**Powered overhead carrier for truck axles**

**Who and why**
- Our line-building team equips truck plants. Front axles, with drums and springs fitted, must reach the chassis line upside down, without forklifts in the aisles.
- 60 carriers a year, each with 3 m of straight track and one 45° bend.

**The work**
- Payload 500 kg. The axle's beam is 84 mm wide, 92 mm high and bare from 460 to 535 mm either side of its middle. Parts hang up to 430 mm below it.
- The load's lowest point goes from within 200 mm of the floor to at least 2,800 mm above it.
- Lift at 7 m/min or more, with a setting speed of 2.5 m/min or less. Travel loaded at 25 m/min or more.
- One operator turns the axle to any heading and picks it up from 25 mm to either side of the beam's centre line, without marking it.
- 200,000 lifts before the lifting drive is opened.

**What it must fit**
- The loop's aluminium I-rail: 180 mm high, 80 mm wide, underside 5,200 mm above the floor, bends of 1,500 mm radius.
- Conductors lie on one side of the rail and supports reach it from the other. Fixing holes in the building's steel are 500 mm above the rail's underside.
- 380 V three-phase; drives and control rated 1.65 kW together.
- Empty carrier: at most 260 kg, and 1,100 mm wide as it travels.

**Safety and service**
- Loss of power, or any stop, holds both load and carrier. Proof test at 125% of payload.
- A dead carrier, loaded, can be pushed with 250 N or less.
- Running wheels change on the track. The lifting motor comes off with the gears still closed in. The lifting drive's motor, brake, bearings and seals are catalogue types.
- Indoors, dusty, 5 to 40 °C.

**Cost**
- €9,000 a carrier. At most €10,000 of tooling for the whole design.

**Design reasoning**

## What an axle at five metres asks for

At the brief's limits the carrier weighs 260 + 500 = 760 kg, or 7.5 kN. The cabinet will hang at one end, so I size each trolley for 4.5 kN, not half. The chain carries payload, hook and hanger: (500 + 25) × 9.81 = 5.15 kN.

Supports come in from one side, so each trolley must be a C that wraps the rail from the conductor side. Its wheel stands above the rail and its load hangs below, both on the rail's centre line.

## Choosing the layout

| Question | Taken | Rejected | Why it loses |
|---|---|---|---|
| Passing a 1,500 mm bend | two trolleys on swivels 640 mm apart | one rigid frame | its wheels would stand asin(320/1500) = 12.3° askew and scrub through every bend |
| Lifting a long axle | one hook and a spreader | two hoists | two chains stop the axle turning, and need matching |
| Hoist | own gears with catalogue motor, brake and bearings | complete bought hoist | ties the wear parts to one maker |
| Hoist's direction | across the rail | along it | one end would hit the cabinet, 290 mm ahead of the chain; the other way round, the motor's fan gets 15 mm of air |

Between the trolleys runs a load bar of 80 × 100 × 5 mm hollow section. With all 7.5 kN at mid-span it sees 7,500 × 640 / 4 / 43,000 = 28 MPa at its vent hole. Two 8 mm cheeks on its sides hold the hoist and reach forward to the cabinet's yoke. Two cross arms carry clevis lugs 830 mm apart.

## The C round the rail

Each trolley's column is 50 × 100 × 5 mm hollow section, centred 148 mm from the load line. Bending and pull give 4,500 × 148 / 20,100 + 4,500 / 1,310 = 37 MPa at a screw hole. Eight 60 mm rollers guide the flanges with 0.25 mm of play a side; the bend uses about half.

A 35 mm pin and a thrust bearing form each swivel, free to turn 20° where the bend needs 12.3°. The closest pass to a track bracket is 20 mm, under the upper roller bolts.

Three brackets hold the bend: one at each end, and one at its middle on a foot milled to the web's curve. With the end brackets alone I estimate 30 MPa in the web, but about 120 if the joint bolts slip. The trolleys then stand 126 mm outside the line between the brackets, and each end takes 7.5 × 126 / 2 = 473 N m. At 120 MPa the web could crack in time and drop carrier and axle. The middle bracket cuts the 126 mm to 39 and itself takes about 7.5 × 39 / 2 = 146 N m. With slipped bolts that makes 120 × 146 / 473 = 37 MPa, which is to be tested.

## Catching the beam

A 70 × 5 mm tube carries a 12 mm thick C-arm at each end, in the bare stretch between spring seat and drum. The tube's bending stress is 2,450 × 494 / 15,500 = 78 MPa. The arm's upright, 58 mm wide and 229 mm from the load, sees 2,450 × 229 / 6,730 + 4 = 87 MPa. Both are S355.

An acetal saddle lines each cradle. Its mouth is 144 mm wide, which takes the 84 mm beam from 30 mm off centre. Its back rises 118 mm above the seat, too close to the arm's upper slope for the beam to pass over it and land behind.

The raised hook stops low enough for the spreader to turn all round, 191 mm below the signal tower.

## The lifting drive

| Item | Working | Result |
|---|---|---|
| Chain wheel, five pockets, 7 × 22 chain | 2 × 5 × 22 | 220 mm a turn |
| Torque needed | 5,150 × 0.035 | 180 N m |
| Reduction | 74/17 × 73/17 × 70/17 | 77:1 |
| Speeds, motor at 2,800 and 700 rpm | 2,800 / 77 × 0.22 | 8 and 2 m/min |
| Motor gives | 3.96 × 77 × 0.9 | 274 N m |
| Slip coupling passes | 3.3 × 77 × 0.9 | 229 N m |
| Brake against load at the input | 8 / (180 / 77) | 3.4 times |

The brake sits on the load's side of the coupling, so it can hold the axle even if the coupling slips. The controller closes it when the height pulses no longer match the command.

The chain wheel overhangs the gear case, so it can be changed without opening the gears. The price is bearing load: 5.15 × 139.5 / 81.5 = 8.8 kN on the 6206. At a rating of 19.5 kN that gives (19.5 / 8.8)³ = 10.9 million turns, or about 400,000 full lifts.

## Travel

Rolling at 2.4% takes 180 N, and 0.3 m/s² takes 760 × 0.3 = 228 N. A 0.37 kW motor through a 30:1 worm gives 2.58 × 30 × 0.7 / 0.1 = 540 N at the 200 mm wheel. The inverter reaches 30 m/min at 52 Hz. The tyre is rated for 900 kg against 460.

A worm resists being pushed, so the bought gearbox has a dog clutch. A quarter turn of its lever frees the wheel.

## What €10,000 of tooling allows

Spread over 60 carriers, the allowance is €167 each. That rules out dies for the gear case, so it is milled from plate; frames are laser-cut and welded. Only the hoist's cover and the chain container need a pattern or mould.

| Pieces | Material | Process and what it asks |
|---|---|---|
| Trolley plates, cheeks, hanger arms | S355 | laser-cut, welded; holes in side plates and decks finished after welding |
| Load bar, cross arms, columns, spreader | S355 | sawn hollow section |
| Yoke, track brackets, splice plates, arm caps | S235 | laser-cut; the yoke has two bends; the foot at the rail bend's middle is milled to its curve |
| Rail and bend | 6063 | extruded; the bend rolled soft, then aged |
| Gear case, lid, lantern, wheel cheeks, lower brackets | 6061 | milled; bearing seats in one set-up |
| Pinion shafts, gears, chain wheel | 16MnCr5 | machined, case hardened, ground |
| Swivel pins, wheel and output shafts | 42CrMo4 | turned from heat-treated bar, ground |
| Cabinet, trolley box | DC01 | folded, welded, powder coated |
| Saddles, chain guide | acetal | milled |
| Hoist cover | A356 | sand-cast; 2° draft |
| Chain container | HDPE | rotomoulded |

Motors, worm gearbox, brakes, coupling, bearings, tyres, chain, hook block, collector and switchgear are bought.

## Current and stopping

Sprung shoes feed a fused box on the drive trolley. Supply and control cables cross the front swivel in a slack loop, held by two clips on the yoke, and end in plugs coded against mixing. The travel motor has its own screened cable.

Both brakes close by spring. The stop button, the radio's stop contacts, the final top limit and the phase monitor drop the main contactor through a safety relay, without the controller.

## Assembly and wheel changes

Frames are welded, finished and painted first. Trolleys, wheel blocks, hoist and cabinet are built on the bench. The swivels are then joined, wheel blocks screwed down, and hoist and cabinet shimmed between their welded forks. The carrier runs on from the rail's open end; chain and hanger follow.

To change a wheel, its block unscrews from above. The empty trolley then drops by up to 9 mm and rests with its deck on the rail; on the drive trolley, the collector's sprung shoes must first be drawn out of their slots. The hoist motor comes off with its lantern, and the gear case stays shut.

## Check against the brief

| Target | Verdict |
|---|---|
| 500 kg payload | to be tested; the sections worked out above stay below 90 MPa |
| 125% proof test | to be tested, after the coupling is set higher; where the pockets carry the chain furthest out, it needs 650 × 9.81 × 0.0358 = 228 of the coupling's 229 N m |
| Load's lowest point | met: 142 to 3,142 mm above the floor |
| Lift speeds | met: 8 and 2 m/min |
| Loaded travel | met: 30 m/min |
| Any heading, 25 mm off centre | met: all round, 30 mm across the beam |
| No marks on the axle | to be tested |
| 200,000 lifts | to be tested; the loaded bearing works out at 400,000 |
| Rail, bends, supports | fit met: 12.3° of 20°, 20 mm clear, fixing holes 500 mm up; the bend's support to be tested, estimated at 37 MPa with slipped bolts |
| 1.65 kW at 380 V | met by rated outputs: 1.16 + 0.37 + 0.12 kW |
| 260 kg empty | estimated at 200 kg; to be weighed |
| 1,100 mm wide in travel | met: 950 mm with the hanger along the rail; turned, it reaches 599 mm to one side |
| Holding at power loss or stop | to be tested |
| Push of 250 N | to be tested; estimated at 180 N |
| Wheel change on the track | to be tested |
| Motor change, catalogue parts | met |
| Dust, 5 to 40 °C | to be tested |
| €9,000 and tooling | not costed; bought and made parts, assembly, the cover's pattern and the container's mould must be priced before release |

Three weak spots stay open:
- The coupling has no real margin at proof load. Its setting must go up, but stay under the motor's 274 N m, and be made on each finished hoist.
- The axle is longer than the carrier over its buffers (2,084 against 1,152 mm), so block control and a distance sensor must keep loaded carriers apart. The sensor is drawn; block control isn't in the model yet, and I must ask the buyer whether the loop has it.
- The travel release is about 5.5 m up and needs a platform. If the buyer can't bring one to every part of the loop, the lever needs a pull from the floor.

design.py (build123d, millimetres) builds the pieces and their assembly, and ends with product, the parts list, where each made piece names the folder of its shop programs. Part 1 of 5:

FILE: design.py
"""Electrified monorail carrier for truck axles: two trolleys, load bar, cabinet, chain hoist and hanger, on a length of its track."""
import math
from collections import namedtuple

from build123d import *


# x runs across the rail, y along it from the chain; heights count from the rail's underside. A pair is (from, to); a corner is (u, v) or (u, v, radius).
PITCH = {3: 0.5, 4: 0.7, 5: 0.8, 6: 1, 8: 1.25, 10: 1.5, 12: 1.75, 16: 2, 20: 2.5}
CLEAR = {3: 3.4, 4: 4.5, 5: 5.5, 6: 6.6, 8: 9, 10: 11, 12: 13, 16: 16.5, 20: 21}
LEAD_IN = 0.5
TIGHT, SLIP, SEAT_PLAY = 0.012, 0.03, 0.015  # k6 under a bearing, f7 under a keyed hub, H7 round a bearing: the ring that stands still slides in
END_FLOAT = 0.2  # behind an outer ring, so that no pair of bearings is pinched
SHEET = 1.5
PANEL_HOLE, GLAND_HOLE, PILOT_HOLE, STUD_D = 22.3, 16.3, 2.7, 4  # IEC 60947-5-1 panel hole, M16 gland, ST3.5 screw, flush clinch stud
CLINCH = {4: (5.4, 7.9, 2), 6: (8.7, 11, 4), 8: (10.5, 12.7, 5.5)}  # clinch nuts: hole, body, height
Key = namedtuple("Key", "wide high long shaft_depth hub_depth")  # DIN 6885 A
KEY_5, KEY_6, KEY_10 = Key(5, 5, 16, 3, 2.3), Key(6, 6, 14, 3.5, 2.8), Key(10, 8, 36, 5, 3.3)
KEY_8, KEY_8_LONG = Key(8, 7, 20, 4, 3.3), Key(8, 7, 40, 4, 3.3)
Ring = namedtuple("Ring", "bore outside wide")
B6202, B6204, B6205, B6206 = Ring(15, 35, 11), Ring(20, 47, 14), Ring(25, 52, 15), Ring(30, 62, 16)  # ISO 15
CORNER_6206 = 1  # ISO 15: the least radius at its bore, and the largest fillet that it clears
THRUST, THRUST_WASHER, BUSH = Ring(35, 62, 18), 5.5, Ring(35, 39, 30)  # 51207; ISO 3547
SEAL_12, SEAL_15, SEAL_30 = Ring(12, 22, 7), Ring(15, 26, 7), Ring(30, 47, 7)  # DIN 3760
WASHER_8, WASHER_10, WASHER_12 = Ring(8.4, 16, 1.6), Ring(10.5, 20, 2), Ring(13, 24, 2.5)  # ISO 7089
BUSH_OVERSIZE = 0.045  # as sold, for an H7 seat
SHIM_T = 2  # a welded fork is this much wider, on each side, than what goes into it; a slotted shim, picked from 0.5 to 3, fills the gap
CIRCLIP = {14: (13.4, 1), 18: (17, 1.2), 25: (23.9, 1.2), 30: (28.6, 1.5), 35: (33, 1.5)}  # DIN 471: groove, thickness

# Track
RAIL_H, RAIL_W, RAIL_FLANGE, RAIL_WEB = 180, 80, 16, 8
RAIL_Y = (-750, 2250)
BEND_R, BEND_ANGLE, BEND_LEAD = 1500, 45, 120
BRACKET_Y = (-750, 750, 2190)
BRACKET_T, FOOT_T = 12, 10
BRACKET = [(14, 60), (245, 60, 25), (245, 540, 25), (-60, 540, 25), (-60, 440, 25), (125, 440, 15), (125, 135, 15), (14, 135)]
BRACKET_HOLES = [(217, 112), (217, 264), (116, 109)]
BRACKET_FIXINGS = [(-25, 500), (90, 500), (205, 500)]  # M16 to the building's steel
FOOT_HALF, FOOT_Z, FOOT_BOLT_Y, FOOT_BOLT_Z = 52, (48, 148), 35, (70, 126)
SPLICE_T, SPLICE_HALF, SPLICE_Z, SPLICE_BOLT_Y, SPLICE_BOLT_Z = 15, 110, (21, 159), (25, 90), (34, 146)  # both ends of the bend are clamped up to the flanges
BAR_Z = [72 + 14 * k for k in range(6)]  # two signals, L1, L2, L3, earth
BAR_X, BAR_H, BAR_SLOT, BAR_FACE = (-32, -16), 10, 5, -24
CODE_Z = (32, 58)
CLIP_Y = [630 * k for k in range(-1, 4)]
CLIP_ANGLES = (15, 38)
CLIP_X, CLIP_SCREW_Z = (-26, -RAIL_WEB / 2), (26, 154)
TRAVEL = (-300, 1700)

# Trolleys, about their swivel pins
WHEELBASE = 640
TROLLEY_IN, SIDE_T, TROLLEY_BACK = 107, 10, -176
SIDE_PLATE = [(TROLLEY_BACK, 8, 3), (-104, 8, 3), (-104, -9, 5), (-86, -9, 3), (-86, -28, 10), (-92, -50, 20), (-92, -186, 6), (62, -186, 4), (62, -260, 4), (TROLLEY_BACK, -260, 35)]
TABLE_Z, DECK_Z = (-24, -9), (189, 204)
TONGUE, TONGUE_HALF = 200, 45
DECK_HALF = [(-182, 85, 8), (-95, 130, 30), (60, 140, 20), (92, 108, 15)]
WHEEL_SLOT = (56, 140)
COLUMN_X, COLUMN_LONG, COLUMN_WALL = (-173, -123), 100, 5
GUSSET_Y, GUSSET_OUT, GUSSET_DOWN, LIGHT_T = 36, 38, 68, 8
BACK_T, BACK_Z = 6, (-165, TABLE_Z[0])
ROLLER, ROLLER_Y, ROLLER_SPACER = Ring(12, 60, 18), 88, Ring(12.2, 20, 8)
ROLLER_PLAY = 0.25  # a side, of which the bend takes half; set on a piece of rail, by 0.5 either way in the bolt's hole
ROLLER_X = (RAIL_W + ROLLER.outside) / 2 + ROLLER_PLAY
ROLLER_AT = [(x, y) for x in (-ROLLER_X, ROLLER_X) for y in (-ROLLER_Y, ROLLER_Y)]
PAD_SIZE, PAD_SCREW_Y = (50, 150, 8), 55  # keeps the wheel from jumping
LOWER_HALF, LOWER_Z, LOWER_BOLT_X, LOWER_BOLT_Z = 45, (-250, -200), 25, -229
LOWER_END, CUP_PILOT, PILOT_PLAY = TROLLEY_IN - SHIM_T, 2, 0.1
PIN_D, PIN_PLAY, PIN_Z = 35, 0.05, (-230, -10)
CUP_Z, BOSS_Z, BOSS_D, THRUST_Z = (LOWER_Z[1] - CUP_PILOT, -154), (-152, -44), 85, -166
BUSH_Z, NIPPLE_Z = (-146, -76), -96
BUFFER_HALF, BUFFER_Z, BUFFER_SCREW_X, BUFFER_EAR, BUFFER_NOSE, BUFFER_SEAT = 92, (-70, -12), 66, 24, 46, 12
BUFFER_MID, BUFFER_SLEEVE = sum(BUFFER_Z) / 2, Ring(8.4, 12, BUFFER_SEAT)
SENSOR_Y, SENSOR_SCREW_X, SENSOR_Z = -168, 9, (-104, -68)
READER_X, READER_Z, READER_DEEP, READER_SCREWS = (-176, -108), (14, 102), 50, [(-138, 28), (-138, 88)]
COLLECTOR_X, COLLECTOR_SCREWS = (COLUMN_X[1], -98), [(0, 79), (0, 135)]

# Running wheels: u along the rail, v up, the axle along z
WHEEL_D, WHEEL_W, HUB_D, TYRE_TIGHT, HUB_BORE, HUB_HOLE = 200, 50, 150, 0.2, 35, 20
AXLE_Z = RAIL_H + WHEEL_D / 2
CHEEK_X, CHEEK_R, CHEEK_FOOT, CHEEK_LIP = (32, 52), 112, DECK_Z[1] - AXLE_Z, 54
CHEEK_MID = sum(CHEEK_X) / 2
CHEEK_SCREW_Y, CHEEK_DOWEL_Y, HOOD_SCREW_V, HOOD_HEM, FLANGE_PCD = 123, 95, -30, -56, 115
EAR_END, EAR_H, EAR_R = 132, 16, 3  # screwed down from above, so a wheel is changed on the track
WHEEL_SPACER = Ring(35.1, 40, CHEEK_X[0] - WHEEL_W / 2)
HOLLOW_X, HOLLOW_D, CLUTCH_PCD, CLUTCH_FLANGE = (-183, -54), 40, 108, 8
WORM_HUB, DOG_X, DOG_W, DOG_SLEEVE_X, DOG_FLATS = 52, (-175, -171), 12, (-187, -184), 34  # the release clutch inside
RELEASE_D, RELEASE_X, RELEASE_LEAD, RELEASE_TURN = 16, (-208, -193), 20, 90
RELEASE_THROW = RELEASE_LEAD * RELEASE_TURN / 360
IDLER_SHAFT = [(30 + TIGHT, -48, -32), (40, -32, -25), (HUB_BORE - SLIP, -25, 31.5), (30 + TIGHT, 31.5, 48)]  # diameter, from, to
DRIVE_SHAFT = [(25 - SLIP, HOLLOW_X[0] + 6, HOLLOW_X[1]), (30 + TIGHT, HOLLOW_X[1], -32), *IDLER_SHAFT[1:]]
GEARBOX_X, GEARBOX_HALF, GEARBOX_V, WORM_X, WORM_V, WORM_RATIO, MOTOR_FACE = (-174, -92), 88, (-68, 112), -133, 50, 30, 118
Motor = namedtuple("Motor", "outside long barrel flange spigot stator rotor stack shaft box entries")  # entries: side of the terminal box, bore
TRAVEL_MOTOR = Motor(138, 262, 165, 105, 70, 110, 66, (48, 118), 14, 112, [(-1, 11)])  # IEC 71 B14
HOIST_MOTOR = Motor(156, 243, 185, 120, 80, 125, 70, (48, 138), 19, 122, [(-1, 14), (1, 8)])  # IEC 80 B14
MOTOR_BOX, MOTOR_BOX_AT = 94, 90

# Box on the drive trolley
BOX_SIZE, BOX_DEEP, BOX_Z, LID_DEEP = (176, 206), 65, -60, 17
BOX_SCREWS = [(u, v) for u in (-65, 65) for v in (-75, 5)]
BOX_GLAND_OUT, BOX_TOP_GLANDS, BOX_LOW_GLANDS = 29, (63, 21, -21, -63), (45, -10, -63)
LID_SCREW_U, LID_SCREW_IN, LID_PLAY = 42, 11, 0.2
GASKET_T, GASKET_SQUEEZE, BOX_GASKET_W = 3, 1, 8
LID_OUT = BOX_DEEP + GASKET_T - GASKET_SQUEEZE + SHEET
STOP_AT, FAULT_LAMP_AT, BOX_STRIP_AT, BOX_EARTH = (0, 2), (0, -72), (0, -35), (-33, -78)
STRIP_SIZE, STRIP_SCREW = (96, 22, 30), 42
FUSE_SIZE, FUSE_AT, FUSE_SCREWS = (54, 64, 40), (21, 48), [(-9, -22), (9, -22)]

# Frame
BAR_W, BAR_Z_SPAN, BAR_WALL, BAR_SHORT = 80, (-148, -48), 5, 24.2
ARM_SIDE, ARM_WALL, ARM_Y, ARM_Z, ARM_END, CAP_T = 80, 3, -60, -108, 472, 3
LUG_X, LUG_TOP, LUG_PIN_Z, LUG_R, LUG_SLEEVE = 415, -82, -186, 35, Ring(20.5, 30, ARM_SIDE)
FRAME_CHEEK = [(-170, -90, 4), (-110, -90, 4), (-110, -158, 8), (-10, -158, 8), (-10, -90, 4), (125, -90, 4), (125, -375, 28), (-282, -375, 15), (-282, -294, 8),
               (-452, -294), (-452, -266, 8), (-170, -266, 15)]
FRAME_WINDOWS, FRAME_WINDOW_D = [(-112, -222), (-28, -232), (58, -232), (-112, -318), (-215, -320)], 60
HOIST_PIN_Y, HOIST_PIN_Z = (-25, 90), -345
YOKE_T, YOKE_R, YOKE_Y, YOKE_Z, YOKE_BOLT_Y, YOKE_BOLT_Z = 8, 12, (-462, -350), (-400, -294), (-440, -372), -375
LOOP_D, LOOP_Y, LOOP_CLIP_X, LOOP_CLIP_W, LOOP_CLIP_T, LOOP_SCREW_Y = 9, -473, (-90, 130), 12, 1.5, -450  # two clips hold the supply and control cables off the yoke's edge
LOOP_Z = YOKE_Z[1] + LOOP_CLIP_T + LOOP_D / 2

# Cabinet: u is x, v is up from its middle, z runs forward from its back
CAB, CAB_BACK, CAB_Z, CAB_DEEP, CAB_LIP, DOOR_DEEP, DOOR_FACE = 500, -290, -560, 192, 20, 16, 210
DOOR_SEAL_W, DOOR_SEAL_T, DOOR_SQUEEZE = 12, 6, 2
GUTTER = DOOR_FACE - SHEET - DOOR_SEAL_T + DOOR_SQUEEZE  # the rim that stands round the opening and presses the seal
HINGE_OUT, HINGE_V, HINGE_D, HINGE_HALF, HINGE_PIN, HINGE_PLAY, DOOR_SWING = 5.5, (-130, 130), 10, 25, 6, 0.3, 110
STAY_U, STAY_OUT, STAY_V, STAY_LOW, STAY_D = -100, 160, 205, -58, 3  # a cord of 610, taut at the door's full swing
LOCK_AT, LOCK_HOLE = [(-205, -168), (-205, 170)], 20.3
LAMP_AT, SELECTOR_AT, NUMBER_AT, NUMBER_SIZE = (0, 72), (0, 5), (6, -96), (164, 168)
PLUG_V, PLUG_OUT, PLUG_CUT, PLUG_SCREWS = (98, -2, -140), 70, (35, 60), [(a, b) for a in (-16, 16) for b in (-41.5, 41.5)]  # size 10 B
PLUG_BASE, PLUG_HIGH, PLUG_GLAND = 28, 96, 72
CONNECTORS = {"hoist": (22, 14), "control": (6, 10.5), "supply": (-10, 10.5)}  # place of the coding key, bore of the cable entry; no plug fits another's socket
RADIO_V, RADIO_OUT, RADIO_SCREW = 186, 32, 31
BEACON_OUT, BEACON_PCD = 105, 46
BACK_GLANDS = [(-170, 228), (-90, 228)]
PANEL_SIZE, PANEL_Z, PANEL_BOLTS = (440, 420), (13.5, 15.5), [(u, v) for u in (-203, 203) for v in (-193, 193)]
DIN_RAILS, DIN_LONG, DIN_HIGH, DIN_SCREW = [(-105, 115), (100, 115), (-105, -110)], 195, 7.5, 85  # EN 60715
DUCT_V, DUCT_SIZE, DUCT_SCREW = (5, -188), (376, 30, 40), 150
DEVICES = {"inverter": (72, 143, 128), "supply": (40, 125, 113), "breaker": (54, 85, 70), "monitor": (17.5, 90, 70), "contactor": (45, 77, 86), "interlock": (10, 70, 78), "changeover": (45, 85, 92),
           "relay": (22.5, 99, 114), "controller": (90, 100, 75), "terminals": (72, 100, 58)}
DEVICE_AT = {"inverter": [(-162, 115)], "supply": [(-102, 115)], "breaker": [(-53.5, 115)], "monitor": [(-17, 115)], "contactor": [(u, 115) for u in (27, 73, 128.2)], "interlock": [(100.6, 115)],
             "changeover": [(174, 115)], "relay": [(-188, -110)], "controller": [(-130, -110)], "terminals": [(-46, -110)]}
BOARD_SIZE, BOARD_T, BOARD_AT, BOARD_HOLES, STANDOFF = (70, 70), 1.6, (100, -105), [(u, v) for u in (-30, 30) for v in (-30, 30)], 10
EARTH_AT, DOOR_EARTH, FLOOR_EARTH = (190, -110), (200, -190), (190, 110)

# Hoist, about its output shaft: u along the rail, v up, z across. Inside
CHAIN_D, CHAIN_PITCH, CHAIN_W, POCKETS, CHAIN_R = 7, 22, 23, 5, 35  # EN 818-7
CHAIN_SWAY = 2.5  # room to each side in the guide: the chain leaves the five pockets between 32.7 and 35.8 from the axis
HOIST_Z, LIFT = -490, 3000
CHAIN_PER_DEGREE = 2 * POCKETS * CHAIN_PITCH / 360
Stage = namedtuple("Stage", "module pinion wheel angle pinion_z wheel_z bore key")
STAGES = [Stage(1.25, 17, 74, 140, (-93, -73), (-91, -75), 18, KEY_6), Stage(1.5, 17, 73, 238, (-126, -100), (-124, -102), 25, KEY_8),
          Stage(2, 17, 70, 160, (-98, -70), (-96, -72), 35, KEY_10)]
BACKLASH = 0.08
GEAR_HUB = (54, -112)
CASE_U, CASE_V, CASE_R, CASE_WALL, CASE_CORNER = (-230, 93), (-95, 105), 28, 9, 45
CASE_Z, CASE_FLOOR, CASE_LID_Z, COVER_Z = (-132, -38), -66, (-157, -132), (-296, -159)
BRAKE_HUB_Z = (-184, -164)  # between a circlip and a shoulder
INPUT_SHAFT = [(14 - SLIP, -188, BRAKE_HUB_Z[1]), (15 + TIGHT, BRAKE_HUB_Z[1], -132), (18, -132, -93), (23.75, -93, -73), (18, -73, -66), (15 + TIGHT, -66, -39), (14 - SLIP, -39, -14)]
SECOND_SHAFT = [(15 + TIGHT, -143, -132), (21, -132, -126), (28.5, -126, -100), (21.5, -100, -91), (18 - SLIP, -91, -66), (15 + TIGHT, -66, -55)]
THIRD_SHAFT = [(20 + TIGHT, -146, -132), (25 - SLIP, -132, -102), (28.5, -102, -98), (38, -98, -70), (28, -70, -66), (20 + TIGHT, -66, -52)]
OUTPUT_SHAFT = [(12, -176, -147), (25 + TIGHT, -147, -132), (32, -132, -119), (35 - SLIP, -119, -72), (40, -72, -66), (30 + TIGHT, -66, -36), (30 - SLIP, -36, 28)]
OUTPUT_FILLET = (30 + TIGHT, CASE_FLOOR, CORNER_6206)  # diameter, shoulder, radius: the chain wheel overhangs this bearing
BRAKE_KEY_Z, COUPLING_KEY_Z, CAM_FLAT = -174, -26, (4.5, -161)
BRAKE_PCD, BRAKE_TURN, BRAKE_D, BRAKE_LONG = 90, 20, 103, 49.8
LANTERN_Z, LANTERN_SIZE, LANTERN_ROOM, LANTERN_PILOT, LANTERN_FLANGE, LANTERN_PCD, PILOT_DEEP = (CASE_Z[1], 32), (136, 152), 114, 124, 12, 100, 3
LANTERN_SCREWS, LANTERN_SINK = [(u, v) for u in (-58, 58) for v in (-66, 66)], 5  # beside the motor's body
WINDOW_SIZE, WINDOW_Z, WINDOW_SCREW, WINDOW_COVER = (48, 28), -10, 33, (80, 40)  # under the slip coupling's nut
SPROCKET_D, SPROCKET_HALF, SPROCKET_ROOT, POCKET_FLOOR, POCKET_SIZE, CHAIN_SLOT = 78, 22, 22, 29.2, (37.5, 24.5), 9
POCKET_FILLET = 1.5  # at the root of the hardened teeth that pull the chain; the link's round wire clears it
GUIDE_HALF, GUIDE_V, GUIDE_T, GUIDE_GROOVE_R, GUIDE_EYE, HANGER_T = 70, (-85, 70), 30, 49, 46, 8
GUIDE_SCREWS = [(-52, 52), (52, 52), (0, -66)]
STRIPPER_NECK, STRIPPER_END, STRIPPER_PLAY = 14, -80, 0.3
GUIDE_SLEEVE, HOIST_SLEEVE = Ring(10.5, 16, 2 * GUIDE_T), Ring(16.5, 25, 2 * GUIDE_T)
CASE_SCREWS = [(u, v) for u in (CASE_U[0] + 18, CASE_U[1] - 18) for v in (CASE_V[0] + 18, CASE_V[1] - 18)]
CASE_DOWELS = [(CASE_U[0] + 39, CASE_V[0] + 11), (CASE_U[1] - 39, CASE_V[1] - 11)]
LID_SLOT_LONG, LID_SLOT_WIDE, LID_SLOT_BAND, LID_DOWEL_DEEP = 11, 8.05, 0.03, 12  # the dowel by the output shaft places the lid; the far one, in a slot that points at it, keeps the lid from turning
JACK_HOLES = [(CASE_U[0] + 11, CASE_V[0] + 39), (CASE_U[1] - 11, CASE_V[1] - 39)]  # two M6 screws here push the lid off its sealant
CASE_SCREW_SINK = 9
COVER_SCREWS, COVER_GLAND = [(u, v) for u in (-160, 23) for v in (CASE_V[0] + 9, CASE_V[1] - 9)], (-95, -256)
COVER_WALL, COVER_STEP, COVER_FLANGE, COVER_FLUTE, COVER_DRAFT = 4, 7, 5, 9, 2
COVER_SPACER = Ring(5.3, 8, GASKET_T - GASKET_SQUEEZE)
LIMIT_SIZE, LIMIT_SCREW, CAM_SCREW_Z, HOIST_STRIP_AT = 64, 42, -12, (-70, -62)
LIMIT_RATIO, LIMIT_TRIPS = 25, (-50, 0, 150, LIFT)  # final top limit, top, slow-down, bottom
BAG_X, BAG_Y, BAG_Z, BAG_NECK, BAG_TAPER, BAG_WALL = (-150, 126), (45, 265), (-995, -600), 70, 16, 3
BAG_SETBACK = 100  # the front wall slopes away from the hook block, which may swing 13 degrees; a braked stop swings it 9
STRAP_Y, STRAP_T, STRAP_DROP, STRAP_SCREWS, STRAP_TONGUE, BAG_BOLT_Y, BAG_BOLT_Z = (74, 204), 5, 60, [(-55, 88), (-105, 88), (-55, 30)], 15, (94, 184), -625
CHAIN_STOP, CHAIN_STOP_LONG = 36, 40

# Hook block and hanger; the hanger's heights count from its tube
BLOCK_Z, BLOCK_W, BLOCK_DEEP, BLOCK_SHOULDER, LAST_LINK, LINKS = (-1115, -950), 90, 84, -1000, -958, 17
THROAT_Z, THROAT_R, HOOK_R, NECK_D, NECK_Z = -1165, 21, 12, 34, (-1131, -1116)
LATCH_AT, LATCH_LONG, LATCH_OUT, LATCH_HALF, LATCH_PIN, LATCH_OPEN, LATCH_WIRE = (-24, -1124), 37.5, 6.5, 9.5, 4, 66.5, 0.7
LATCH_LUG, SPRING_COIL = (-7.8, 3.2), (3.4, 7.8)  # side by side between the latch's cheeks
HANGER_TURN, SLING = -11, (78, 95)
TUBE_Z, TUBE_D, TUBE_WALL, TUBE_HALF, C_ARM_T = -1275, 70, 5, 488, 12
C_BACK, C_INNER, C_LEG = -258, -200, -366
# The cradle for the axle's beam of 84: a funnel 144 wide, whose back runs up as a horn that the beam can't get over
SEAT_HALF, MOUTH_HALF, MOUTH_Z, HORN_X, HORN_Z, SADDLE_T = 46, 72, -298, -80, -236, 12
CRADLE = [(HORN_X - SADDLE_T, HORN_Z - 2), (-MOUTH_HALF - SADDLE_T, MOUTH_Z - 3), (-SEAT_HALF - 8, C_LEG, 8), (SEAT_HALF + 8, C_LEG, 8), (MOUTH_HALF + SADDLE_T, MOUTH_Z - 3)]
C_ARM = [(-36, 0, 2), (36, 0, 2), (36, -42, 6), (C_INNER, -204, 14), (C_INNER, C_LEG, 12), (-124, C_LEG, 8), (-110, HORN_Z - 2, 6), *CRADLE, (104, MOUTH_Z - 3, 8), (104, -420, 25),
         (C_BACK, -420, 22), (C_BACK, -174, 55), (-36, -24, 8)]
EYE_T, EYE_R, EYE_OUT, COLLAR_R = 15, 17, 37, 46
EYE_Z = THROAT_Z - math.sqrt(THROAT_R ** 2 - (EYE_T / 2) ** 2) - EYE_R - TUBE_Z
HANDLE_D, HANDLE_X, HANDLE_Z, HANDLE_R = 10, -330, (-368, -248), 28
SLEEVE_Z, SADDLE_Z, SADDLE_W, SADDLE_SKIRT, GLUE_GAP = (-388, -264), C_LEG + SADDLE_T, 24, 18, 0.15
SADDLE_SCREWS = [(-95, -285), (0, C_LEG - SADDLE_SKIRT / 2), (80, -333)]
DRUM_D, DRUM_Z, DRUM_Y, CAP_Y, SPRING_Y, LOAD_LOW = 395, -424, 886, 1020, 415, -783
CHAMBER_Y, CHAMBER_Z, WHEEL_STUD_D, WHEEL_NUT_Y = -700, DRUM_Z - 256, 22, DRUM_Y + 34
RAIL_Z = -(TUBE_Z + LOAD_LOW)  # the raised load's lowest point is z = 0

X, Y, Z = Vector(1, 0, 0), Vector(0, 1, 0), Vector(0, 0, 1)
CUT = Mode.SUBTRACT


# ---------------------------------------------------------------- features

def both(half):
    return (-half, half)


def polar(radius, angle, centre=(0, 0)):
    return (centre[0] + radius * math.cos(math.radians(angle)), centre[1] + radius * math.sin(math.radians(angle)))


def bolt_circle(diameter, count, start=0, centre=(0, 0)):
    return [polar(diameter / 2, start + 360 * k / count, centre) for k in range(count)]


def oblong(u, v, radius=0):
    return [(u[0], v[0], radius), (u[1], v[0], radius), (u[1], v[1], radius), (u[0], v[1], radius)]


def symmetric(half):
    return half + [(-u, *rest) for u, *rest in half[::-1]]


def across(axis, at):
    """The sketch plane square to an axis: (y, z) for x, (x, z) for y, (x, y) for z."""
    return {"x": Plane.YZ.offset(at), "y": Plane.XZ.offset(-at), "z": Plane.XY.offset(at)}[axis]


def outline(corners, plane=Plane.XY):
    """A closed sketch through corners, each rounded by its radius."""
    with BuildSketch(plane, mode=Mode.PRIVATE) as sketch:
        with BuildLine():
            Polyline(*[c[:2] for c in corners], close=True)
        make_face()
        for u, v, radius in (c for c in corners if len(c) > 2 and c[2]):
            fillet(sketch.vertices().sort_by_distance((u, v, 0))[0], radius)
    return sketch.sketch


def prism(corners, span, axis="z", mode=Mode.ADD):
    extrude(outline(corners, across(axis, min(span))), abs(span[1] - span[0]), dir={"x": X, "y": Y, "z": Z}[axis], mode=mode)


def block(x, y, z, mode=Mode.ADD):
    with Locations((min(x), min(y), min(z))):
        Box(*(abs(b - a) for a, b in (x, y, z)), align=Align.MIN, mode=mode)


def rounds(diameter, span, places=((0, 0),), axis="z", mode=Mode.ADD):
    with BuildSketch(across(axis, min(span)), mode=Mode.PRIVATE) as sketch:
        with Locations(*places):
            Circle(diameter / 2)
    extrude(sketch.sketch, abs(span[1] - span[0]), dir={"x": X, "y": Y, "z": Z}[axis], mode=mode)


def hexagon(flats, span, mode=Mode.ADD):
    prism(bolt_circle(flats / math.cos(math.pi / 6), 6), span, mode=mode)


def turned(profile, mode=Mode.ADD):
    """Revolves (radius, z) corners about z."""
    revolve(outline(profile, Plane.XZ), Axis.Z, mode=mode)


def outside(steps, edge=LEAD_IN):
    """The profile of (diameter, from, to) steps, with a chamfer on every outer corner."""
    sizes, points = [0, *(s[0] for s in steps), 0], []
    for k, (d, low, high) in enumerate(steps):
        a, b = (min(edge, (d - other) / 2) for other in (sizes[k], sizes[k + 2]))
        points += [(d / 2 - a, low), (d / 2, low + a)] if a > 0.2 else [(d / 2, low)]
        points += [(d / 2, high - b), (d / 2 - b, high)] if b > 0.2 else [(d / 2, high)]
    return list(dict.fromkeys(points))


def inside(steps, edge=LEAD_IN):
    """The profile of a stepped bore, with a lead-in at both mouths."""
    points = [(d / 2, z) for d, *span in steps for z in span]
    (first, low), (last, high) = points[0], points[-1]
    return [(first + edge, low), (first, low + edge), *points[1:-1], (last, high - edge), (last + edge, high)]


def stepped(steps, bores=None):
    turned(outside(steps) + (inside(bores)[::-1] if bores else [(0, steps[-1][2]), (0, steps[0][1])]))


def spot(at, out):
    """A place whose z points out of the work."""
    return Location(Plane(origin=at, z_dir=out))


Hole = namedtuple("Hole", "at way d depth kind through sink counter", defaults=("plain", True, 0, None))
Seat = namedtuple("Seat", "at way d depth")


def drilled(holes):
    """Plain, tapped and reamed holes. A blind one has the drill's run-out and point under it."""
    for hole in holes:
        r, deep = hole.d / 2, hole.depth
        mouth = [(r, 0)]
        if hole.sink:
            mouth = [(hole.sink / 2, 0), (r, hole.sink / 2 - r)]
        if hole.counter:
            mouth = [(hole.counter[0] / 2, 0), (hole.counter[0] / 2, hole.counter[1]), (r, hole.counter[1])]
        end = [(r, deep), (0, deep)]
        if not hole.through:
            core, floor = drill_size(hole) / 2 + 0.05 * (hole.kind == "ream"), drill_depth(hole)
            end = [(r, deep), (core, deep), (core, floor), (0, floor + 0.6 * core)]
        section = outline(list(dict.fromkeys([(0, 0), *mouth, *end])), Plane(spot(hole.at, hole.way) * Location(Plane.XZ)))
        revolve(section, Axis(hole.at, hole.way), mode=CUT)


def drill_size(hole):
    return round(hole.d - {"tap": PITCH.get(hole.d, 0) - 0.001, "ream": 0.2 if hole.d < 13 else 0.5, "plain": 0}[hole.kind], 1)


def drill_depth(hole):
    return hole.depth + {"tap": 3 * PITCH.get(hole.d, 0), "ream": 1.5, "plain": 0}[hole.kind]


def bored(seats):
    """Flat-bottomed seats with a lead-in."""
    for seat in seats:
        r = seat.d / 2
        section = outline([(0, 0), (r + LEAD_IN, 0), (r, LEAD_IN), (r, seat.depth), (0, seat.depth)], Plane(spot(seat.at, seat.way) * Location(Plane.XZ)))
        revolve(section, Axis(seat.at, seat.way), mode=CUT)


def slot(plane, long, wide, deep, mode=CUT):
    with BuildSketch(plane, mode=Mode.PRIVATE) as sketch:
        SlotOverall(long, wide)
    extrude(sketch.sketch, deep, dir=plane.z_dir, mode=mode)


def key_place(key, diameter, z):
    """The floor of a shaft's keyway, which faces +x."""
    return Plane((diameter / 2 - key.shaft_depth, 0, z), x_dir=Z, z_dir=X)


def hub_keyway(key, bore, span):
    block((0, bore / 2 + key.hub_depth), both(key.wide / 2), span, CUT)


def groove_span(diameter, face, side):
    return sorted((face, face + side * (CIRCLIP[diameter][1] + 0.1)))


def teeth(module, count, span, mode=Mode.ADD):
    """Involute teeth of 20 degrees, the first one on +x."""
    pitch = module * count / 2
    base, tip, root = pitch * math.cos(math.radians(20)), pitch + module, pitch - 1.25 * module
    start = max(base, math.hypot(pitch - module, module / math.tan(math.radians(20))))

    def half(radius):
        roll, at_pitch = math.acos(base / radius), math.radians(20)
        return math.degrees((math.pi * module / 2 - BACKLASH) / (2 * pitch) + math.tan(at_pitch) - at_pitch - math.tan(roll) + roll)

    flank = [(r, half(r)) for r in (start, (start + tip) / 2, tip)]
    foot = half(start) + math.degrees(0.16 * module / root)
    with BuildSketch(Plane.XY.offset(span[0]), mode=Mode.PRIVATE) as sketch:
        edges = []
        for middle in (360 * k / count for k in range(count)):
            up, down = [polar(r, middle - a) for r, a in flank], [polar(r, middle + a) for r, a in flank[::-1]]
            edges += [Edge.make_line(polar(root, middle - foot), up[0]), Edge.make_three_point_arc(*up), Edge.make_line(up[2], down[0]), Edge.make_three_point_arc(*down),
                      Edge.make_line(down[2], polar(root, middle + foot)), Edge.make_line(polar(root, middle + foot), polar(root, middle + 360 / count - foot))]
        add(Face(Wire(edges)))
    extrude(sketch.sketch, span[1] - span[0], dir=Z, mode=mode)


def box_section(u, v, wall, span, axis):
    """Cold-formed hollow section, EN 10219."""
    prism(oblong(u, v, 2 * wall), span, axis)
    prism(oblong((u[0] + wall, u[1] - wall), (v[0] + wall, v[1] - wall), wall), span, axis, CUT)


def channel(u, top, low, thick, radius):
    """The section of a strap whose two legs are bent down."""
    return [(u[0], low), (u[0], top, radius + thick), (u[1], top, radius + thick), (u[1], low), (u[1] - thick, low), (u[1] - thick, top - thick, radius), (u[0] + thick, top - thick, radius), (u[0] + thick, low)]


def tray(size, deep):
    """A folded tray on z = 0 with four walls and relieved corners."""
    t, bend = SHEET, 2 * SHEET
    block(both(size[0] / 2 - bend), both(size[1] / 2 - bend), (0, t))
    for axis, out, half in (("y", size[0] / 2, size[1] / 2), ("x", size[1] / 2, size[0] / 2)):
        for s in (-1, 1):
            prism([(s * (out - 2 * bend), 0), (s * out, 0, bend), (s * out, deep), (s * (out - t), deep), (s * (out - t), t, t), (s * (out - 2 * bend), t)], both(half - bend), axis)
            prism(oblong((s * (out - t), s * out), (bend + t, deep)), both(half - t - 0.2), axis)


def make_sleeve(ring):
    with BuildPart() as sleeve:
        stepped([(ring.outside, 0, ring.wide)], [(ring.bore, 0, ring.wide)])
    return sleeve.part


def make_shim(bolts, d, wide):
    """Slides over two bolts that are in but not yet tight; its slot opens toward -x."""
    half = (bolts[1] - bolts[0]) / 2
    with BuildPart() as shim:
        prism(oblong(both(half + wide / 2), both(wide / 2), 4), (0, SHIM_T))
        slot(Plane((-wide / 2, 0, 0)), 2 * half + wide + d + 2, d + 2, SHIM_T)
    return shim.part


def make_bracket_shim():
    return make_shim(both(LOWER_BOLT_X), 12, 40)


def make_hoist_shim():
    return make_shim(HOIST_PIN_Y, 16, 46)


def make_yoke_shim():
    return make_shim(YOKE_BOLT_Y, 8, 30)


# ---------------------------------------------------------------- track

RAIL_HALF = [(RAIL_W / 2, 0, 1), (RAIL_W / 2, RAIL_FLANGE, 1), (RAIL_WEB / 2, RAIL_FLANGE, 4), (RAIL_WEB / 2, RAIL_H - RAIL_FLANGE, 4), (RAIL_W / 2, RAIL_H - RAIL_FLANGE, 1), (RAIL_W / 2, RAIL_H, 1)]
RAIL_SECTION = symmetric(RAIL_HALF)
BAR_SECTION = [(BAR_X[0], -BAR_H / 2), (BAR_X[1], -BAR_H / 2), (BAR_X[1], BAR_H / 2), (BAR_X[0], BAR_H / 2), (BAR_X[0], BAR_SLOT / 2), (BAR_FACE, BAR_SLOT / 2), (BAR_FACE, -BAR_SLOT / 2), (BAR_X[0], -BAR_SLOT / 2)]
CODE_SECTION = oblong(BAR_X, CODE_Z)


def on_bend(angle, beyond=0):
    """A place on the bend, whose origin is its joint with the straight."""
    return Pos(BEND_R, -BEND_LEAD) * Rot(0, 0, angle) * Pos(-BEND_R, -beyond)


def web_holes(place, offsets, heights, d, kind="plain"):
    return [Hole((place * Pos(-RAIL_WEB / 2 - 0.02, y, z)).position, place.x_axis.direction, d, RAIL_WEB + 0.1, kind) for y in offsets for z in heights]


END_BRACKET, SPLICE_BEFORE = on_bend(BEND_ANGLE, BEND_LEAD), [-y for y in SPLICE_BOLT_Y]
FOOT_TURNS = both(math.degrees(math.asin(FOOT_BOLT_Y / BEND_R)))  # the bolts at the bend's middle stand square to its curved web
RAIL_HOLES = (web_holes(Pos(0, BRACKET_Y[0]), SPLICE_BOLT_Y, SPLICE_BOLT_Z, CLEAR[12]) + web_holes(Pos(), [y + s for y in BRACKET_Y[1:] for s in both(FOOT_BOLT_Y)], FOOT_BOLT_Z, CLEAR[10])
              + web_holes(Pos(), CLIP_Y, CLIP_SCREW_Z, 5, "tap"))
BEND_HOLES = (web_holes(Pos(), SPLICE_BEFORE, SPLICE_BOLT_Z, CLEAR[12]) + web_holes(END_BRACKET, SPLICE_BOLT_Y, SPLICE_BOLT_Z, CLEAR[12])
              + [hole for angle in CLIP_ANGLES for hole in web_holes(on_bend(angle), [0], CLIP_SCREW_Z, 5, "tap")]
              + [hole for turn in FOOT_TURNS for hole in web_holes(on_bend(BEND_ANGLE / 2 + turn), [0], SPLICE_BOLT_Z, CLEAR[10])])


def bent(section):
    prism(section, (-BEND_LEAD, 0), "y")
    revolve(outline(section, across("y", -BEND_LEAD)), Axis((BEND_R, -BEND_LEAD, 0), Z), BEND_ANGLE)
    end = on_bend(BEND_ANGLE)
    extrude(outline(section, Plane(end * Location(Plane.XZ))), BEND_LEAD, dir=-end.y_axis.direction)


def make_rail():
    with BuildPart() as rail:
        prism(RAIL_SECTION, RAIL_Y, "y")
        drilled(RAIL_HOLES)
    return rail.part


def make_rail_bend():
    with BuildPart() as rail:
        bent(RAIL_SECTION)
        drilled(BEND_HOLES)
    return rail.part


def make_strip(section):
    with BuildPart() as strip:
        prism(section, RAIL_Y, "y")
    return strip.part


def make_bent_strip(section):
    with BuildPart() as strip:
        bent(section)
    return strip.part


def make_bar_clip():
    with BuildPart() as clip:
        block(CLIP_X, both(6), (CLIP_SCREW_Z[0] - 6, CLIP_SCREW_Z[1] + 6))
        for span in [CODE_Z, *((z - BAR_H / 2, z + BAR_H / 2) for z in BAR_Z)]:
            block(BAR_X, both(6), span, CUT)
        rounds(CLEAR[5], CLIP_X, [(0, z) for z in CLIP_SCREW_Z], "x", CUT)
    return clip.part


BRACKET_SMALL_HOLES = [Hole((x, -BRACKET_T / 2, z), Y, CLEAR[8], BRACKET_T) for x, z in BRACKET_HOLES]


def make_track_bracket():
    with BuildPart() as bracket:
        prism(BRACKET, both(BRACKET_T / 2), "y")
        rounds(18, both(BRACKET_T / 2), BRACKET_FIXINGS, "y", CUT)
        drilled(BRACKET_SMALL_HOLES)
    return bracket.part


FOOT_HOLES = [Hole((RAIL_WEB / 2, y, z), X, 10, FOOT_T, "tap") for y in both(FOOT_BOLT_Y) for z in FOOT_BOLT_Z]


def make_bracket_foot():
    with BuildPart() as foot:
        prism(oblong(both(FOOT_HALF), FOOT_Z, 5), (RAIL_WEB / 2, RAIL_WEB / 2 + FOOT_T), "x")
        drilled(FOOT_HOLES)
    return foot.part


BEND_FOOT_HOLES = [Hole((place * Pos(RAIL_WEB / 2 - 0.02, 0, z)).position, place.x_axis.direction, 10, FOOT_T, "tap")
                   for place in [Pos(BEND_R) * Rot(0, 0, turn) * Pos(-BEND_R) for turn in FOOT_TURNS] for z in SPLICE_BOLT_Z]


def make_bend_foot():
    with BuildPart() as foot:  # its face is milled to the web's curve, and clamps the web up to the flanges
        prism(oblong(both(FOOT_HALF), SPLICE_Z, 5), (RAIL_WEB / 2 - 1, RAIL_WEB / 2 + FOOT_T), "x")
        with BuildPart(mode=CUT):
            block((0, RAIL_WEB), both(FOOT_HALF + 1), (0, RAIL_H))
            rounds(2 * BEND_R - RAIL_WEB, (0, RAIL_H), [(BEND_R, 0)], mode=CUT)
        drilled(BEND_FOOT_HOLES)
    return foot.part


SPLICE_HOLES = [Hole((RAIL_WEB / 2, y, z), X, 12, SPLICE_T, "tap") for y in (*SPLICE_BOLT_Y, *SPLICE_BEFORE) for z in SPLICE_BOLT_Z]


def make_splice_plate():
    with BuildPart() as plate:  # its face is left unpainted; at the bend's far end, four holes wait for the next length of rail
        prism(oblong(both(SPLICE_HALF), SPLICE_Z, 5), (RAIL_WEB / 2, RAIL_WEB / 2 + SPLICE_T), "x")
        drilled(SPLICE_HOLES)
    return plate.part


# ---------------------------------------------------------------- trolley frame

SIDE_HOLES = [Hole((0, -SIDE_T / 2, LOWER_BOLT_Z), Y, 8, SIDE_T, "ream"), *(Hole((x, -SIDE_T / 2, LOWER_BOLT_Z), Y, CLEAR[12], SIDE_T) for x in both(LOWER_BOLT_X))]


def make_side_plate():
    with BuildPart() as plate:
        prism(SIDE_PLATE, both(SIDE_T / 2), "y")
        drilled(SIDE_HOLES)
    return plate.part


TABLE_T, DECK_T = TABLE_Z[1] - TABLE_Z[0], DECK_Z[1] - DECK_Z[0]
TABLE_HOLES = ([Hole((x, y, TABLE_Z[1]), -Z, CLEAR[12], TABLE_T) for x, y in ROLLER_AT] + [Hole((0, y, TABLE_Z[1]), -Z, 5, TABLE_T, "tap") for y in both(PAD_SCREW_Y)]
               + [Hole((x, SENSOR_Y, TABLE_Z[1]), -Z, CLEAR[5], TABLE_T) for x in both(SENSOR_SCREW_X)])
TABLE_SEAT = Seat((0, 0, TABLE_Z[1]), -Z, PIN_D, TABLE_T)


def make_roller_plate():
    ear, waist, y = ROLLER_X + 20, 40, TROLLEY_IN
    with BuildPart() as plate:
        prism([(TROLLEY_BACK, -y), (-TONGUE_HALF, -y, 12), (-TONGUE_HALF, -TONGUE), (TONGUE_HALF, -TONGUE), (TONGUE_HALF, -y, 12), (ear, -y, 18), (ear, 20 - ROLLER_Y, 18), (waist, 28 - ROLLER_Y, 15),
               (waist, ROLLER_Y - 28, 15), (ear, ROLLER_Y - 20, 18), (ear, y, 18), (TROLLEY_BACK, y)], TABLE_Z)
        bored([TABLE_SEAT])
        drilled(TABLE_HOLES)
    return plate.part


DECK_HOLES = ([Hole((x, y, DECK_Z[1]), -Z, CLEAR[12], DECK_T) for x, y in ROLLER_AT]
              + [Hole((x, y, DECK_Z[1]), -Z, 8, DECK_T, "tap") for x in both(CHEEK_MID) for y in both(CHEEK_SCREW_Y)]
              + [Hole((x, y, DECK_Z[1]), -Z, 8, DECK_T, "ream", sink=9) for x in both(CHEEK_MID) for y in both(CHEEK_DOWEL_Y)])


def make_deck():
    with BuildPart() as deck:
        prism(DECK_HALF + [(x, -y, r) for x, y, r in DECK_HALF[::-1]], DECK_Z)
        prism(oblong(both(WHEEL_SLOT[0] / 2), both(WHEEL_SLOT[1] / 2), 8), DECK_Z, mode=CUT)
        drilled(DECK_HOLES)
    return deck.part


COLUMN_HOLES = ([Hole((x, -COLUMN_LONG / 2, z), Y, 5, COLUMN_WALL, "tap") for x, z in READER_SCREWS] + [Hole((COLUMN_X[1], y, z), -X, 5, COLUMN_WALL, "tap") for y, z in COLLECTOR_SCREWS])


def make_column():
    with BuildPart() as column:
        box_section(COLUMN_X, both(COLUMN_LONG / 2), COLUMN_WALL, (TABLE_Z[1], DECK_Z[0]), "z")
        drilled(COLUMN_HOLES)
    return column.part


def make_gusset():
    with BuildPart() as gusset:
        prism([(0, -8), (8, 0), (GUSSET_OUT, 0), (GUSSET_OUT, -6), (6, -GUSSET_DOWN), (0, -GUSSET_DOWN)], both(LIGHT_T / 2), "y")
    return gusset.part


BOX_STRIP_SCREWS = [(u, BOX_STRIP_AT[1]) for u in both(STRIP_SCREW)]
BOX_FUSE_SCREWS = [(FUSE_AT[0] + u, FUSE_AT[1] + v) for u, v in FUSE_SCREWS]
BACK_HOLES = [Hole((TROLLEY_BACK, -u, BOX_Z + v), X, d, BACK_T, "tap") for d, places in ((6, BOX_SCREWS), (4, [*BOX_STRIP_SCREWS, *BOX_FUSE_SCREWS, BOX_EARTH])) for u, v in places]


def make_back_plate():
    with BuildPart() as plate:
        block((TROLLEY_BACK, TROLLEY_BACK + BACK_T), both(TROLLEY_IN), BACK_Z)
        drilled(BACK_HOLES)
    return plate.part


BUFFER_PLATE_HOLES = [Hole((x, -TONGUE - SIDE_T, BUFFER_MID), Y, 8, SIDE_T, "tap") for x in both(BUFFER_SCREW_X)]


def make_buffer_plate():
    with BuildPart() as plate:
        prism(oblong(both(BUFFER_HALF - 2), (BUFFER_Z[0], TABLE_Z[1]), 6), (-TONGUE - SIDE_T, -TONGUE), "y")
        drilled(BUFFER_PLATE_HOLES)
    return plate.part


BUFFER_SIDE = [(BUFFER_HALF, 0), (BUFFER_HALF, -BUFFER_EAR, 10), (48, -BUFFER_EAR, 12), (30, -BUFFER_NOSE, 20)]
BUFFER_PLAN = symmetric(BUFFER_SIDE)
BUFFER_HOLES = [Hole((x, -BUFFER_EAR, BUFFER_MID), Y, BUFFER_SLEEVE.outside - 0.5, BUFFER_EAR, counter=(18, BUFFER_EAR - BUFFER_SEAT)) for x in both(BUFFER_SCREW_X)]


def make_buffer():
    with BuildPart() as buffer:
        prism(BUFFER_PLAN, BUFFER_Z)
        drilled(BUFFER_HOLES)
    return buffer.part


PAD_HOLES = [Hole((0, y, PAD_SIZE[2]), -Z, CLEAR[5], PAD_SIZE[2], sink=13.2) for y in both(PAD_SCREW_Y)]


def make_keeper_pad():
    with BuildPart() as pad:
        prism(oblong(both(PAD_SIZE[0] / 2), both(PAD_SIZE[1] / 2), 10), (0, PAD_SIZE[2]))
        drilled(PAD_HOLES)
    return pad.part


CUP_SEAT, LOWER_SEAT = Seat((0, 0, LOWER_Z[1]), -Z, BOSS_D, CUP_PILOT), Seat((0, 0, CUP_Z[0]), -Z, PIN_D, CUP_Z[0] - PIN_Z[0])
LOWER_PIN_HOLE = Hole((0, 0, LOWER_Z[0]), Z, CLEAR[12], PIN_Z[0] - LOWER_Z[0])
LOWER_END_HOLES = [Hole((x, s * LOWER_END, LOWER_BOLT_Z), -s * Y, 12, 28, "tap", False) for s in (-1, 1) for x in both(LOWER_BOLT_X)]
LOWER_DOWEL_HOLES = [Hole((0, s * LOWER_END, LOWER_BOLT_Z), -s * Y, 8, 14, "ream", False, 9) for s in (-1, 1)]


def make_lower_bracket():
    with BuildPart() as bracket:  # its two dowels carry the load, and let it tilt and slide into line with the pin before it is shimmed and bolted
        prism(oblong(both(LOWER_HALF), both(LOWER_END), 3), LOWER_Z)
        bored([CUP_SEAT, LOWER_SEAT])
        drilled([LOWER_PIN_HOLE, *LOWER_END_HOLES, *LOWER_DOWEL_HOLES])
    return bracket.part


PIN_STEPS = [(PIN_D - PIN_PLAY, *PIN_Z)]
PIN_HOLES = [Hole((0, 0, PIN_Z[0]), Z, 12, 24, "tap", False)]


def make_swivel_pin():
    with BuildPart() as pin:
        stepped(PIN_STEPS)
        drilled(PIN_HOLES)
    return pin.part


CUP_STEPS, CUP_BORES = [(BOSS_D - PILOT_PLAY, *CUP_Z)], [(PIN_D + 0.2, CUP_Z[0], THRUST_Z), (THRUST.outside + 1, THRUST_Z, CUP_Z[1])]


def make_bearing_cup():
    with BuildPart() as cup:
        stepped(CUP_STEPS, CUP_BORES)
    return cup.part


# ---------------------------------------------------------------- running wheels

CHEEK_SEAT = Seat((0, 0, CHEEK_X[0]), Z, B6206.outside + SEAT_PLAY, B6206.wide + END_FLOAT)
FLANGE_SINK = 9
CHEEK_FACE_HOLES = [Hole((u, v, CHEEK_X[0]), Z, CLEAR[8], CHEEK_X[1] - CHEEK_X[0], counter=(15, FLANGE_SINK)) for u, v in bolt_circle(FLANGE_PCD, 4, 45)]
CHEEK_EDGE_HOLES = ([Hole((u, CHEEK_FOOT, CHEEK_MID), Y, CLEAR[8], EAR_H) for u in both(CHEEK_SCREW_Y)] + [Hole((u, CHEEK_FOOT, CHEEK_MID), Y, 8, 12, "ream", False, 9) for u in both(CHEEK_DOWEL_Y)]
                    + [Hole((s * CHEEK_R, HOOD_SCREW_V, CHEEK_MID), -s * X, 5, 12, "tap", False) for s in (-1, 1)])


def arch(radius, foot, span, mode=Mode.ADD):
    with BuildSketch(Plane.XY.offset(span[0]), mode=Mode.PRIVATE) as sketch:
        with BuildLine():
            Polyline((-radius, 0), (-radius, foot), (radius, foot), (radius, 0))
            ThreePointArc((radius, 0), (0, radius), (-radius, 0))
        make_face()
    extrude(sketch.sketch, span[1] - span[0], dir=Z, mode=mode)


def make_wheel_cheek():
    with BuildPart() as cheek:
        arch(CHEEK_R, CHEEK_FOOT, CHEEK_X)
        prism(symmetric([(EAR_END, CHEEK_FOOT), (EAR_END, CHEEK_FOOT + EAR_H, 2), (CHEEK_R, CHEEK_FOOT + EAR_H, EAR_R), (CHEEK_R, 0)]), CHEEK_X)
        rounds(CHEEK_LIP, CHEEK_X, mode=CUT)
        bored([CHEEK_SEAT])
        drilled(CHEEK_FACE_HOLES + CHEEK_EDGE_HOLES)
    return cheek.part


def make_wheel_hood():
    with BuildPart() as hood:
        arch(CHEEK_R + SHEET, HOOD_HEM, both(CHEEK_X[1] - 0.5))
        arch(CHEEK_R, HOOD_HEM, both(CHEEK_X[1]), CUT)
        rounds(6, both(CHEEK_R + SHEET), [(HOOD_SCREW_V, z) for z in both(CHEEK_MID)], "x", CUT)
    return hood.part


HUB_STEPS, HUB_BORES = [(HUB_D + TYRE_TIGHT, *both(WHEEL_W / 2))], [(HUB_BORE, *both(WHEEL_W / 2))]
HUB_HOLES = [Hole((u, v, WHEEL_W / 2), -Z, HUB_HOLE, WHEEL_W) for u, v in bolt_circle(FLANGE_PCD, 8)]  # a key reaches the gearmotor's screws through these


def make_wheel_hub():
    with BuildPart() as hub:
        stepped(HUB_STEPS, HUB_BORES)
        hub_keyway(KEY_10, HUB_BORE, both(WHEEL_W / 2))
        drilled(HUB_HOLES)
    return hub.part


def make_tyre():
    with BuildPart() as tyre:
        w = WHEEL_W / 2
        turned([(HUB_D / 2, -w), (HUB_D / 2 + 6, -w), (WHEEL_D / 2, 2 - w, 3), (WHEEL_D / 2, w - 2, 3), (HUB_D / 2 + 6, w), (HUB_D / 2, w)])
    return tyre.part


Shaft = namedtuple("Shaft", "steps keys grooves stage holes fillets", defaults=((), None, (), ()))  # keys: key, diameter, z; grooves: diameter, face, side
WHEEL_KEY, WORM_KEY = (KEY_10, HUB_BORE, 0), (KEY_8_LONG, 25, WORM_X)
GEAR_SPANS = [STAGES[0].wheel_z, STAGES[1].wheel_z, (GEAR_HUB[1], STAGES[2].wheel_z[1])]
GEAR_KEYS = [(stage.key, stage.bore, sum(span) / 2) for stage, span in zip(STAGES, GEAR_SPANS)]
SPROCKET_KEY = (KEY_8_LONG, 30, 0)

SHAFTS = {"drive": Shaft(DRIVE_SHAFT, [WHEEL_KEY, WORM_KEY]), "idler": Shaft(IDLER_SHAFT, [WHEEL_KEY]),
          "input": Shaft(INPUT_SHAFT, [(KEY_5, 14, BRAKE_KEY_Z), (KEY_5, 14, COUPLING_KEY_Z)], [(14, BRAKE_HUB_Z[0], -1)], STAGES[0]),
          "second": Shaft(SECOND_SHAFT, [GEAR_KEYS[0]], [(18, GEAR_SPANS[0][1], 1)], STAGES[1]),
          "third": Shaft(THIRD_SHAFT, [GEAR_KEYS[1]], [(25, GEAR_SPANS[1][0], -1)], STAGES[2]),
          "output": Shaft(OUTPUT_SHAFT, [GEAR_KEYS[2], SPROCKET_KEY], [(35, GEAR_SPANS[2][0], -1), (30, -SPROCKET_HALF, -1), (30, SPROCKET_HALF, 1)], fillets=[OUTPUT_FILLET])}


def make_shaft(name):
    steps, keys, grooves, stage, holes, fillets = SHAFTS[name]
    with BuildPart() as shaft:
        stepped(steps)
        for diameter, z, radius in fillets:
            fillet(shaft.edges().filter_by(GeomType.CIRCLE).sort_by_distance((diameter / 2, 0, z))[0], radius)
        drilled(holes)
        if stage:
            with BuildPart(mode=CUT):
                rounds(stage.module * (stage.pinion + 4), stage.pinion_z)
                teeth(stage.module, stage.pinion, stage.pinion_z, CUT)
        for key, diameter, z in keys:
            slot(key_place(key, diameter, z), key.long, key.wide, key.high)
        for diameter, face, side in grooves:
            turned(oblong((CIRCLIP[diameter][0] / 2, diameter), groove_span(diameter, face, side)), CUT)
        if name == "output":
            block((CAM_FLAT[0], 10), both(10), (steps[0][1], CAM_FLAT[1]), CUT)  # drives the limit switch
    return shaft.part


def make_guide_roller():
    with BuildPart() as roller:
        turned([(10.1, 1), (ROLLER.outside / 2, 1, 2), (ROLLER.outside / 2, ROLLER.wide - 1, 2), (10.1, ROLLER.wide - 1)])
    return roller.part


# ---------------------------------------------------------------- motors: the flange's face on z = 0, the body toward +z

MOTOR_BOLTS = bolt_circle(LANTERN_PCD, 4, 45)


def make_motor_housing(m, tapped=False):
    r, wall = m.outside / 2, m.stator / 2
    with BuildPart() as housing:
        turned([(0, -PILOT_DEEP), (m.spigot / 2, -PILOT_DEEP), (m.spigot / 2, 0), (m.flange / 2, 0), (m.flange / 2, 14), (r - 4, 20), (r - 4, 32), (wall + 5, 32), (wall + 5, m.barrel - 14),
                (r - 1.5, m.barrel - 14), (r - 1.5, m.barrel), (0, m.barrel)])
        with BuildSketch(Plane.XY.offset(32)):
            with PolarLocations(r - 7, 28):
                Rectangle(12, 2.5)
        extrude(amount=m.barrel - 48)
        half = MOTOR_BOX / 2
        prism(oblong(both(half), (MOTOR_BOX_AT - half, MOTOR_BOX_AT + half), 8), (wall - 12, m.box - 12), "x")  # terminal box
        prism(oblong(both(half + 2), (MOTOR_BOX_AT - half - 2, MOTOR_BOX_AT + half + 2), 10), (m.box - 12, m.box), "x")
        rounds(8, (m.box, m.box + 2), [(v, MOTOR_BOX_AT + z) for v in both(half - 7) for z in both(half - 7)], "x")
        block((wall + 6, m.box - 4), both(half - 4), (MOTOR_BOX_AT - half + 4, MOTOR_BOX_AT + half - 4), CUT)
        for side, bore in m.entries:
            rounds(bore + 11, (side * half, side * (half + 20)), [(m.box - 26, MOTOR_BOX_AT)], "y")
            rounds(bore, (side * (half - 4), side * (half + 20)), [(m.box - 26, MOTOR_BOX_AT)], "y", CUT)
        rounds(m.stator, (22, m.barrel - 18), mode=CUT)
        rounds(B6204.outside, (8, m.barrel - 4), mode=CUT)
        rounds(B6204.bore + 1, (-PILOT_DEEP, m.barrel), mode=CUT)
        if tapped:
            rounds(6, (0, 15), MOTOR_BOLTS, mode=CUT)
    return housing.part


def make_brake_rectifier():
    floor = HOIST_MOTOR.stator / 2 + 6
    with BuildPart() as rectifier:  # in the hoist motor's terminal box
        prism(oblong((4, 26), (MOTOR_BOX_AT - 26, MOTOR_BOX_AT + 26), 2), (floor, floor + 22), "x")
    return rectifier.part


def make_motor_stator(m):
    with BuildPart() as stator:
        turned(oblong((m.rotor / 2 + 0.4, m.stator / 2), m.stack))
        rounds(7, m.stack, bolt_circle(m.rotor + 18, 18), mode=CUT)
    return stator.part


def make_motor_winding(m):
    with BuildPart() as winding:
        for span in ((m.stack[0] - 22, m.stack[0]), (m.stack[1], m.stack[1] + 22)):
            turned(oblong((m.rotor / 2 + 2, m.stator / 2 - 4), span, 3))
        rounds(6.6, m.stack, bolt_circle(m.rotor + 18, 18))
    return winding.part
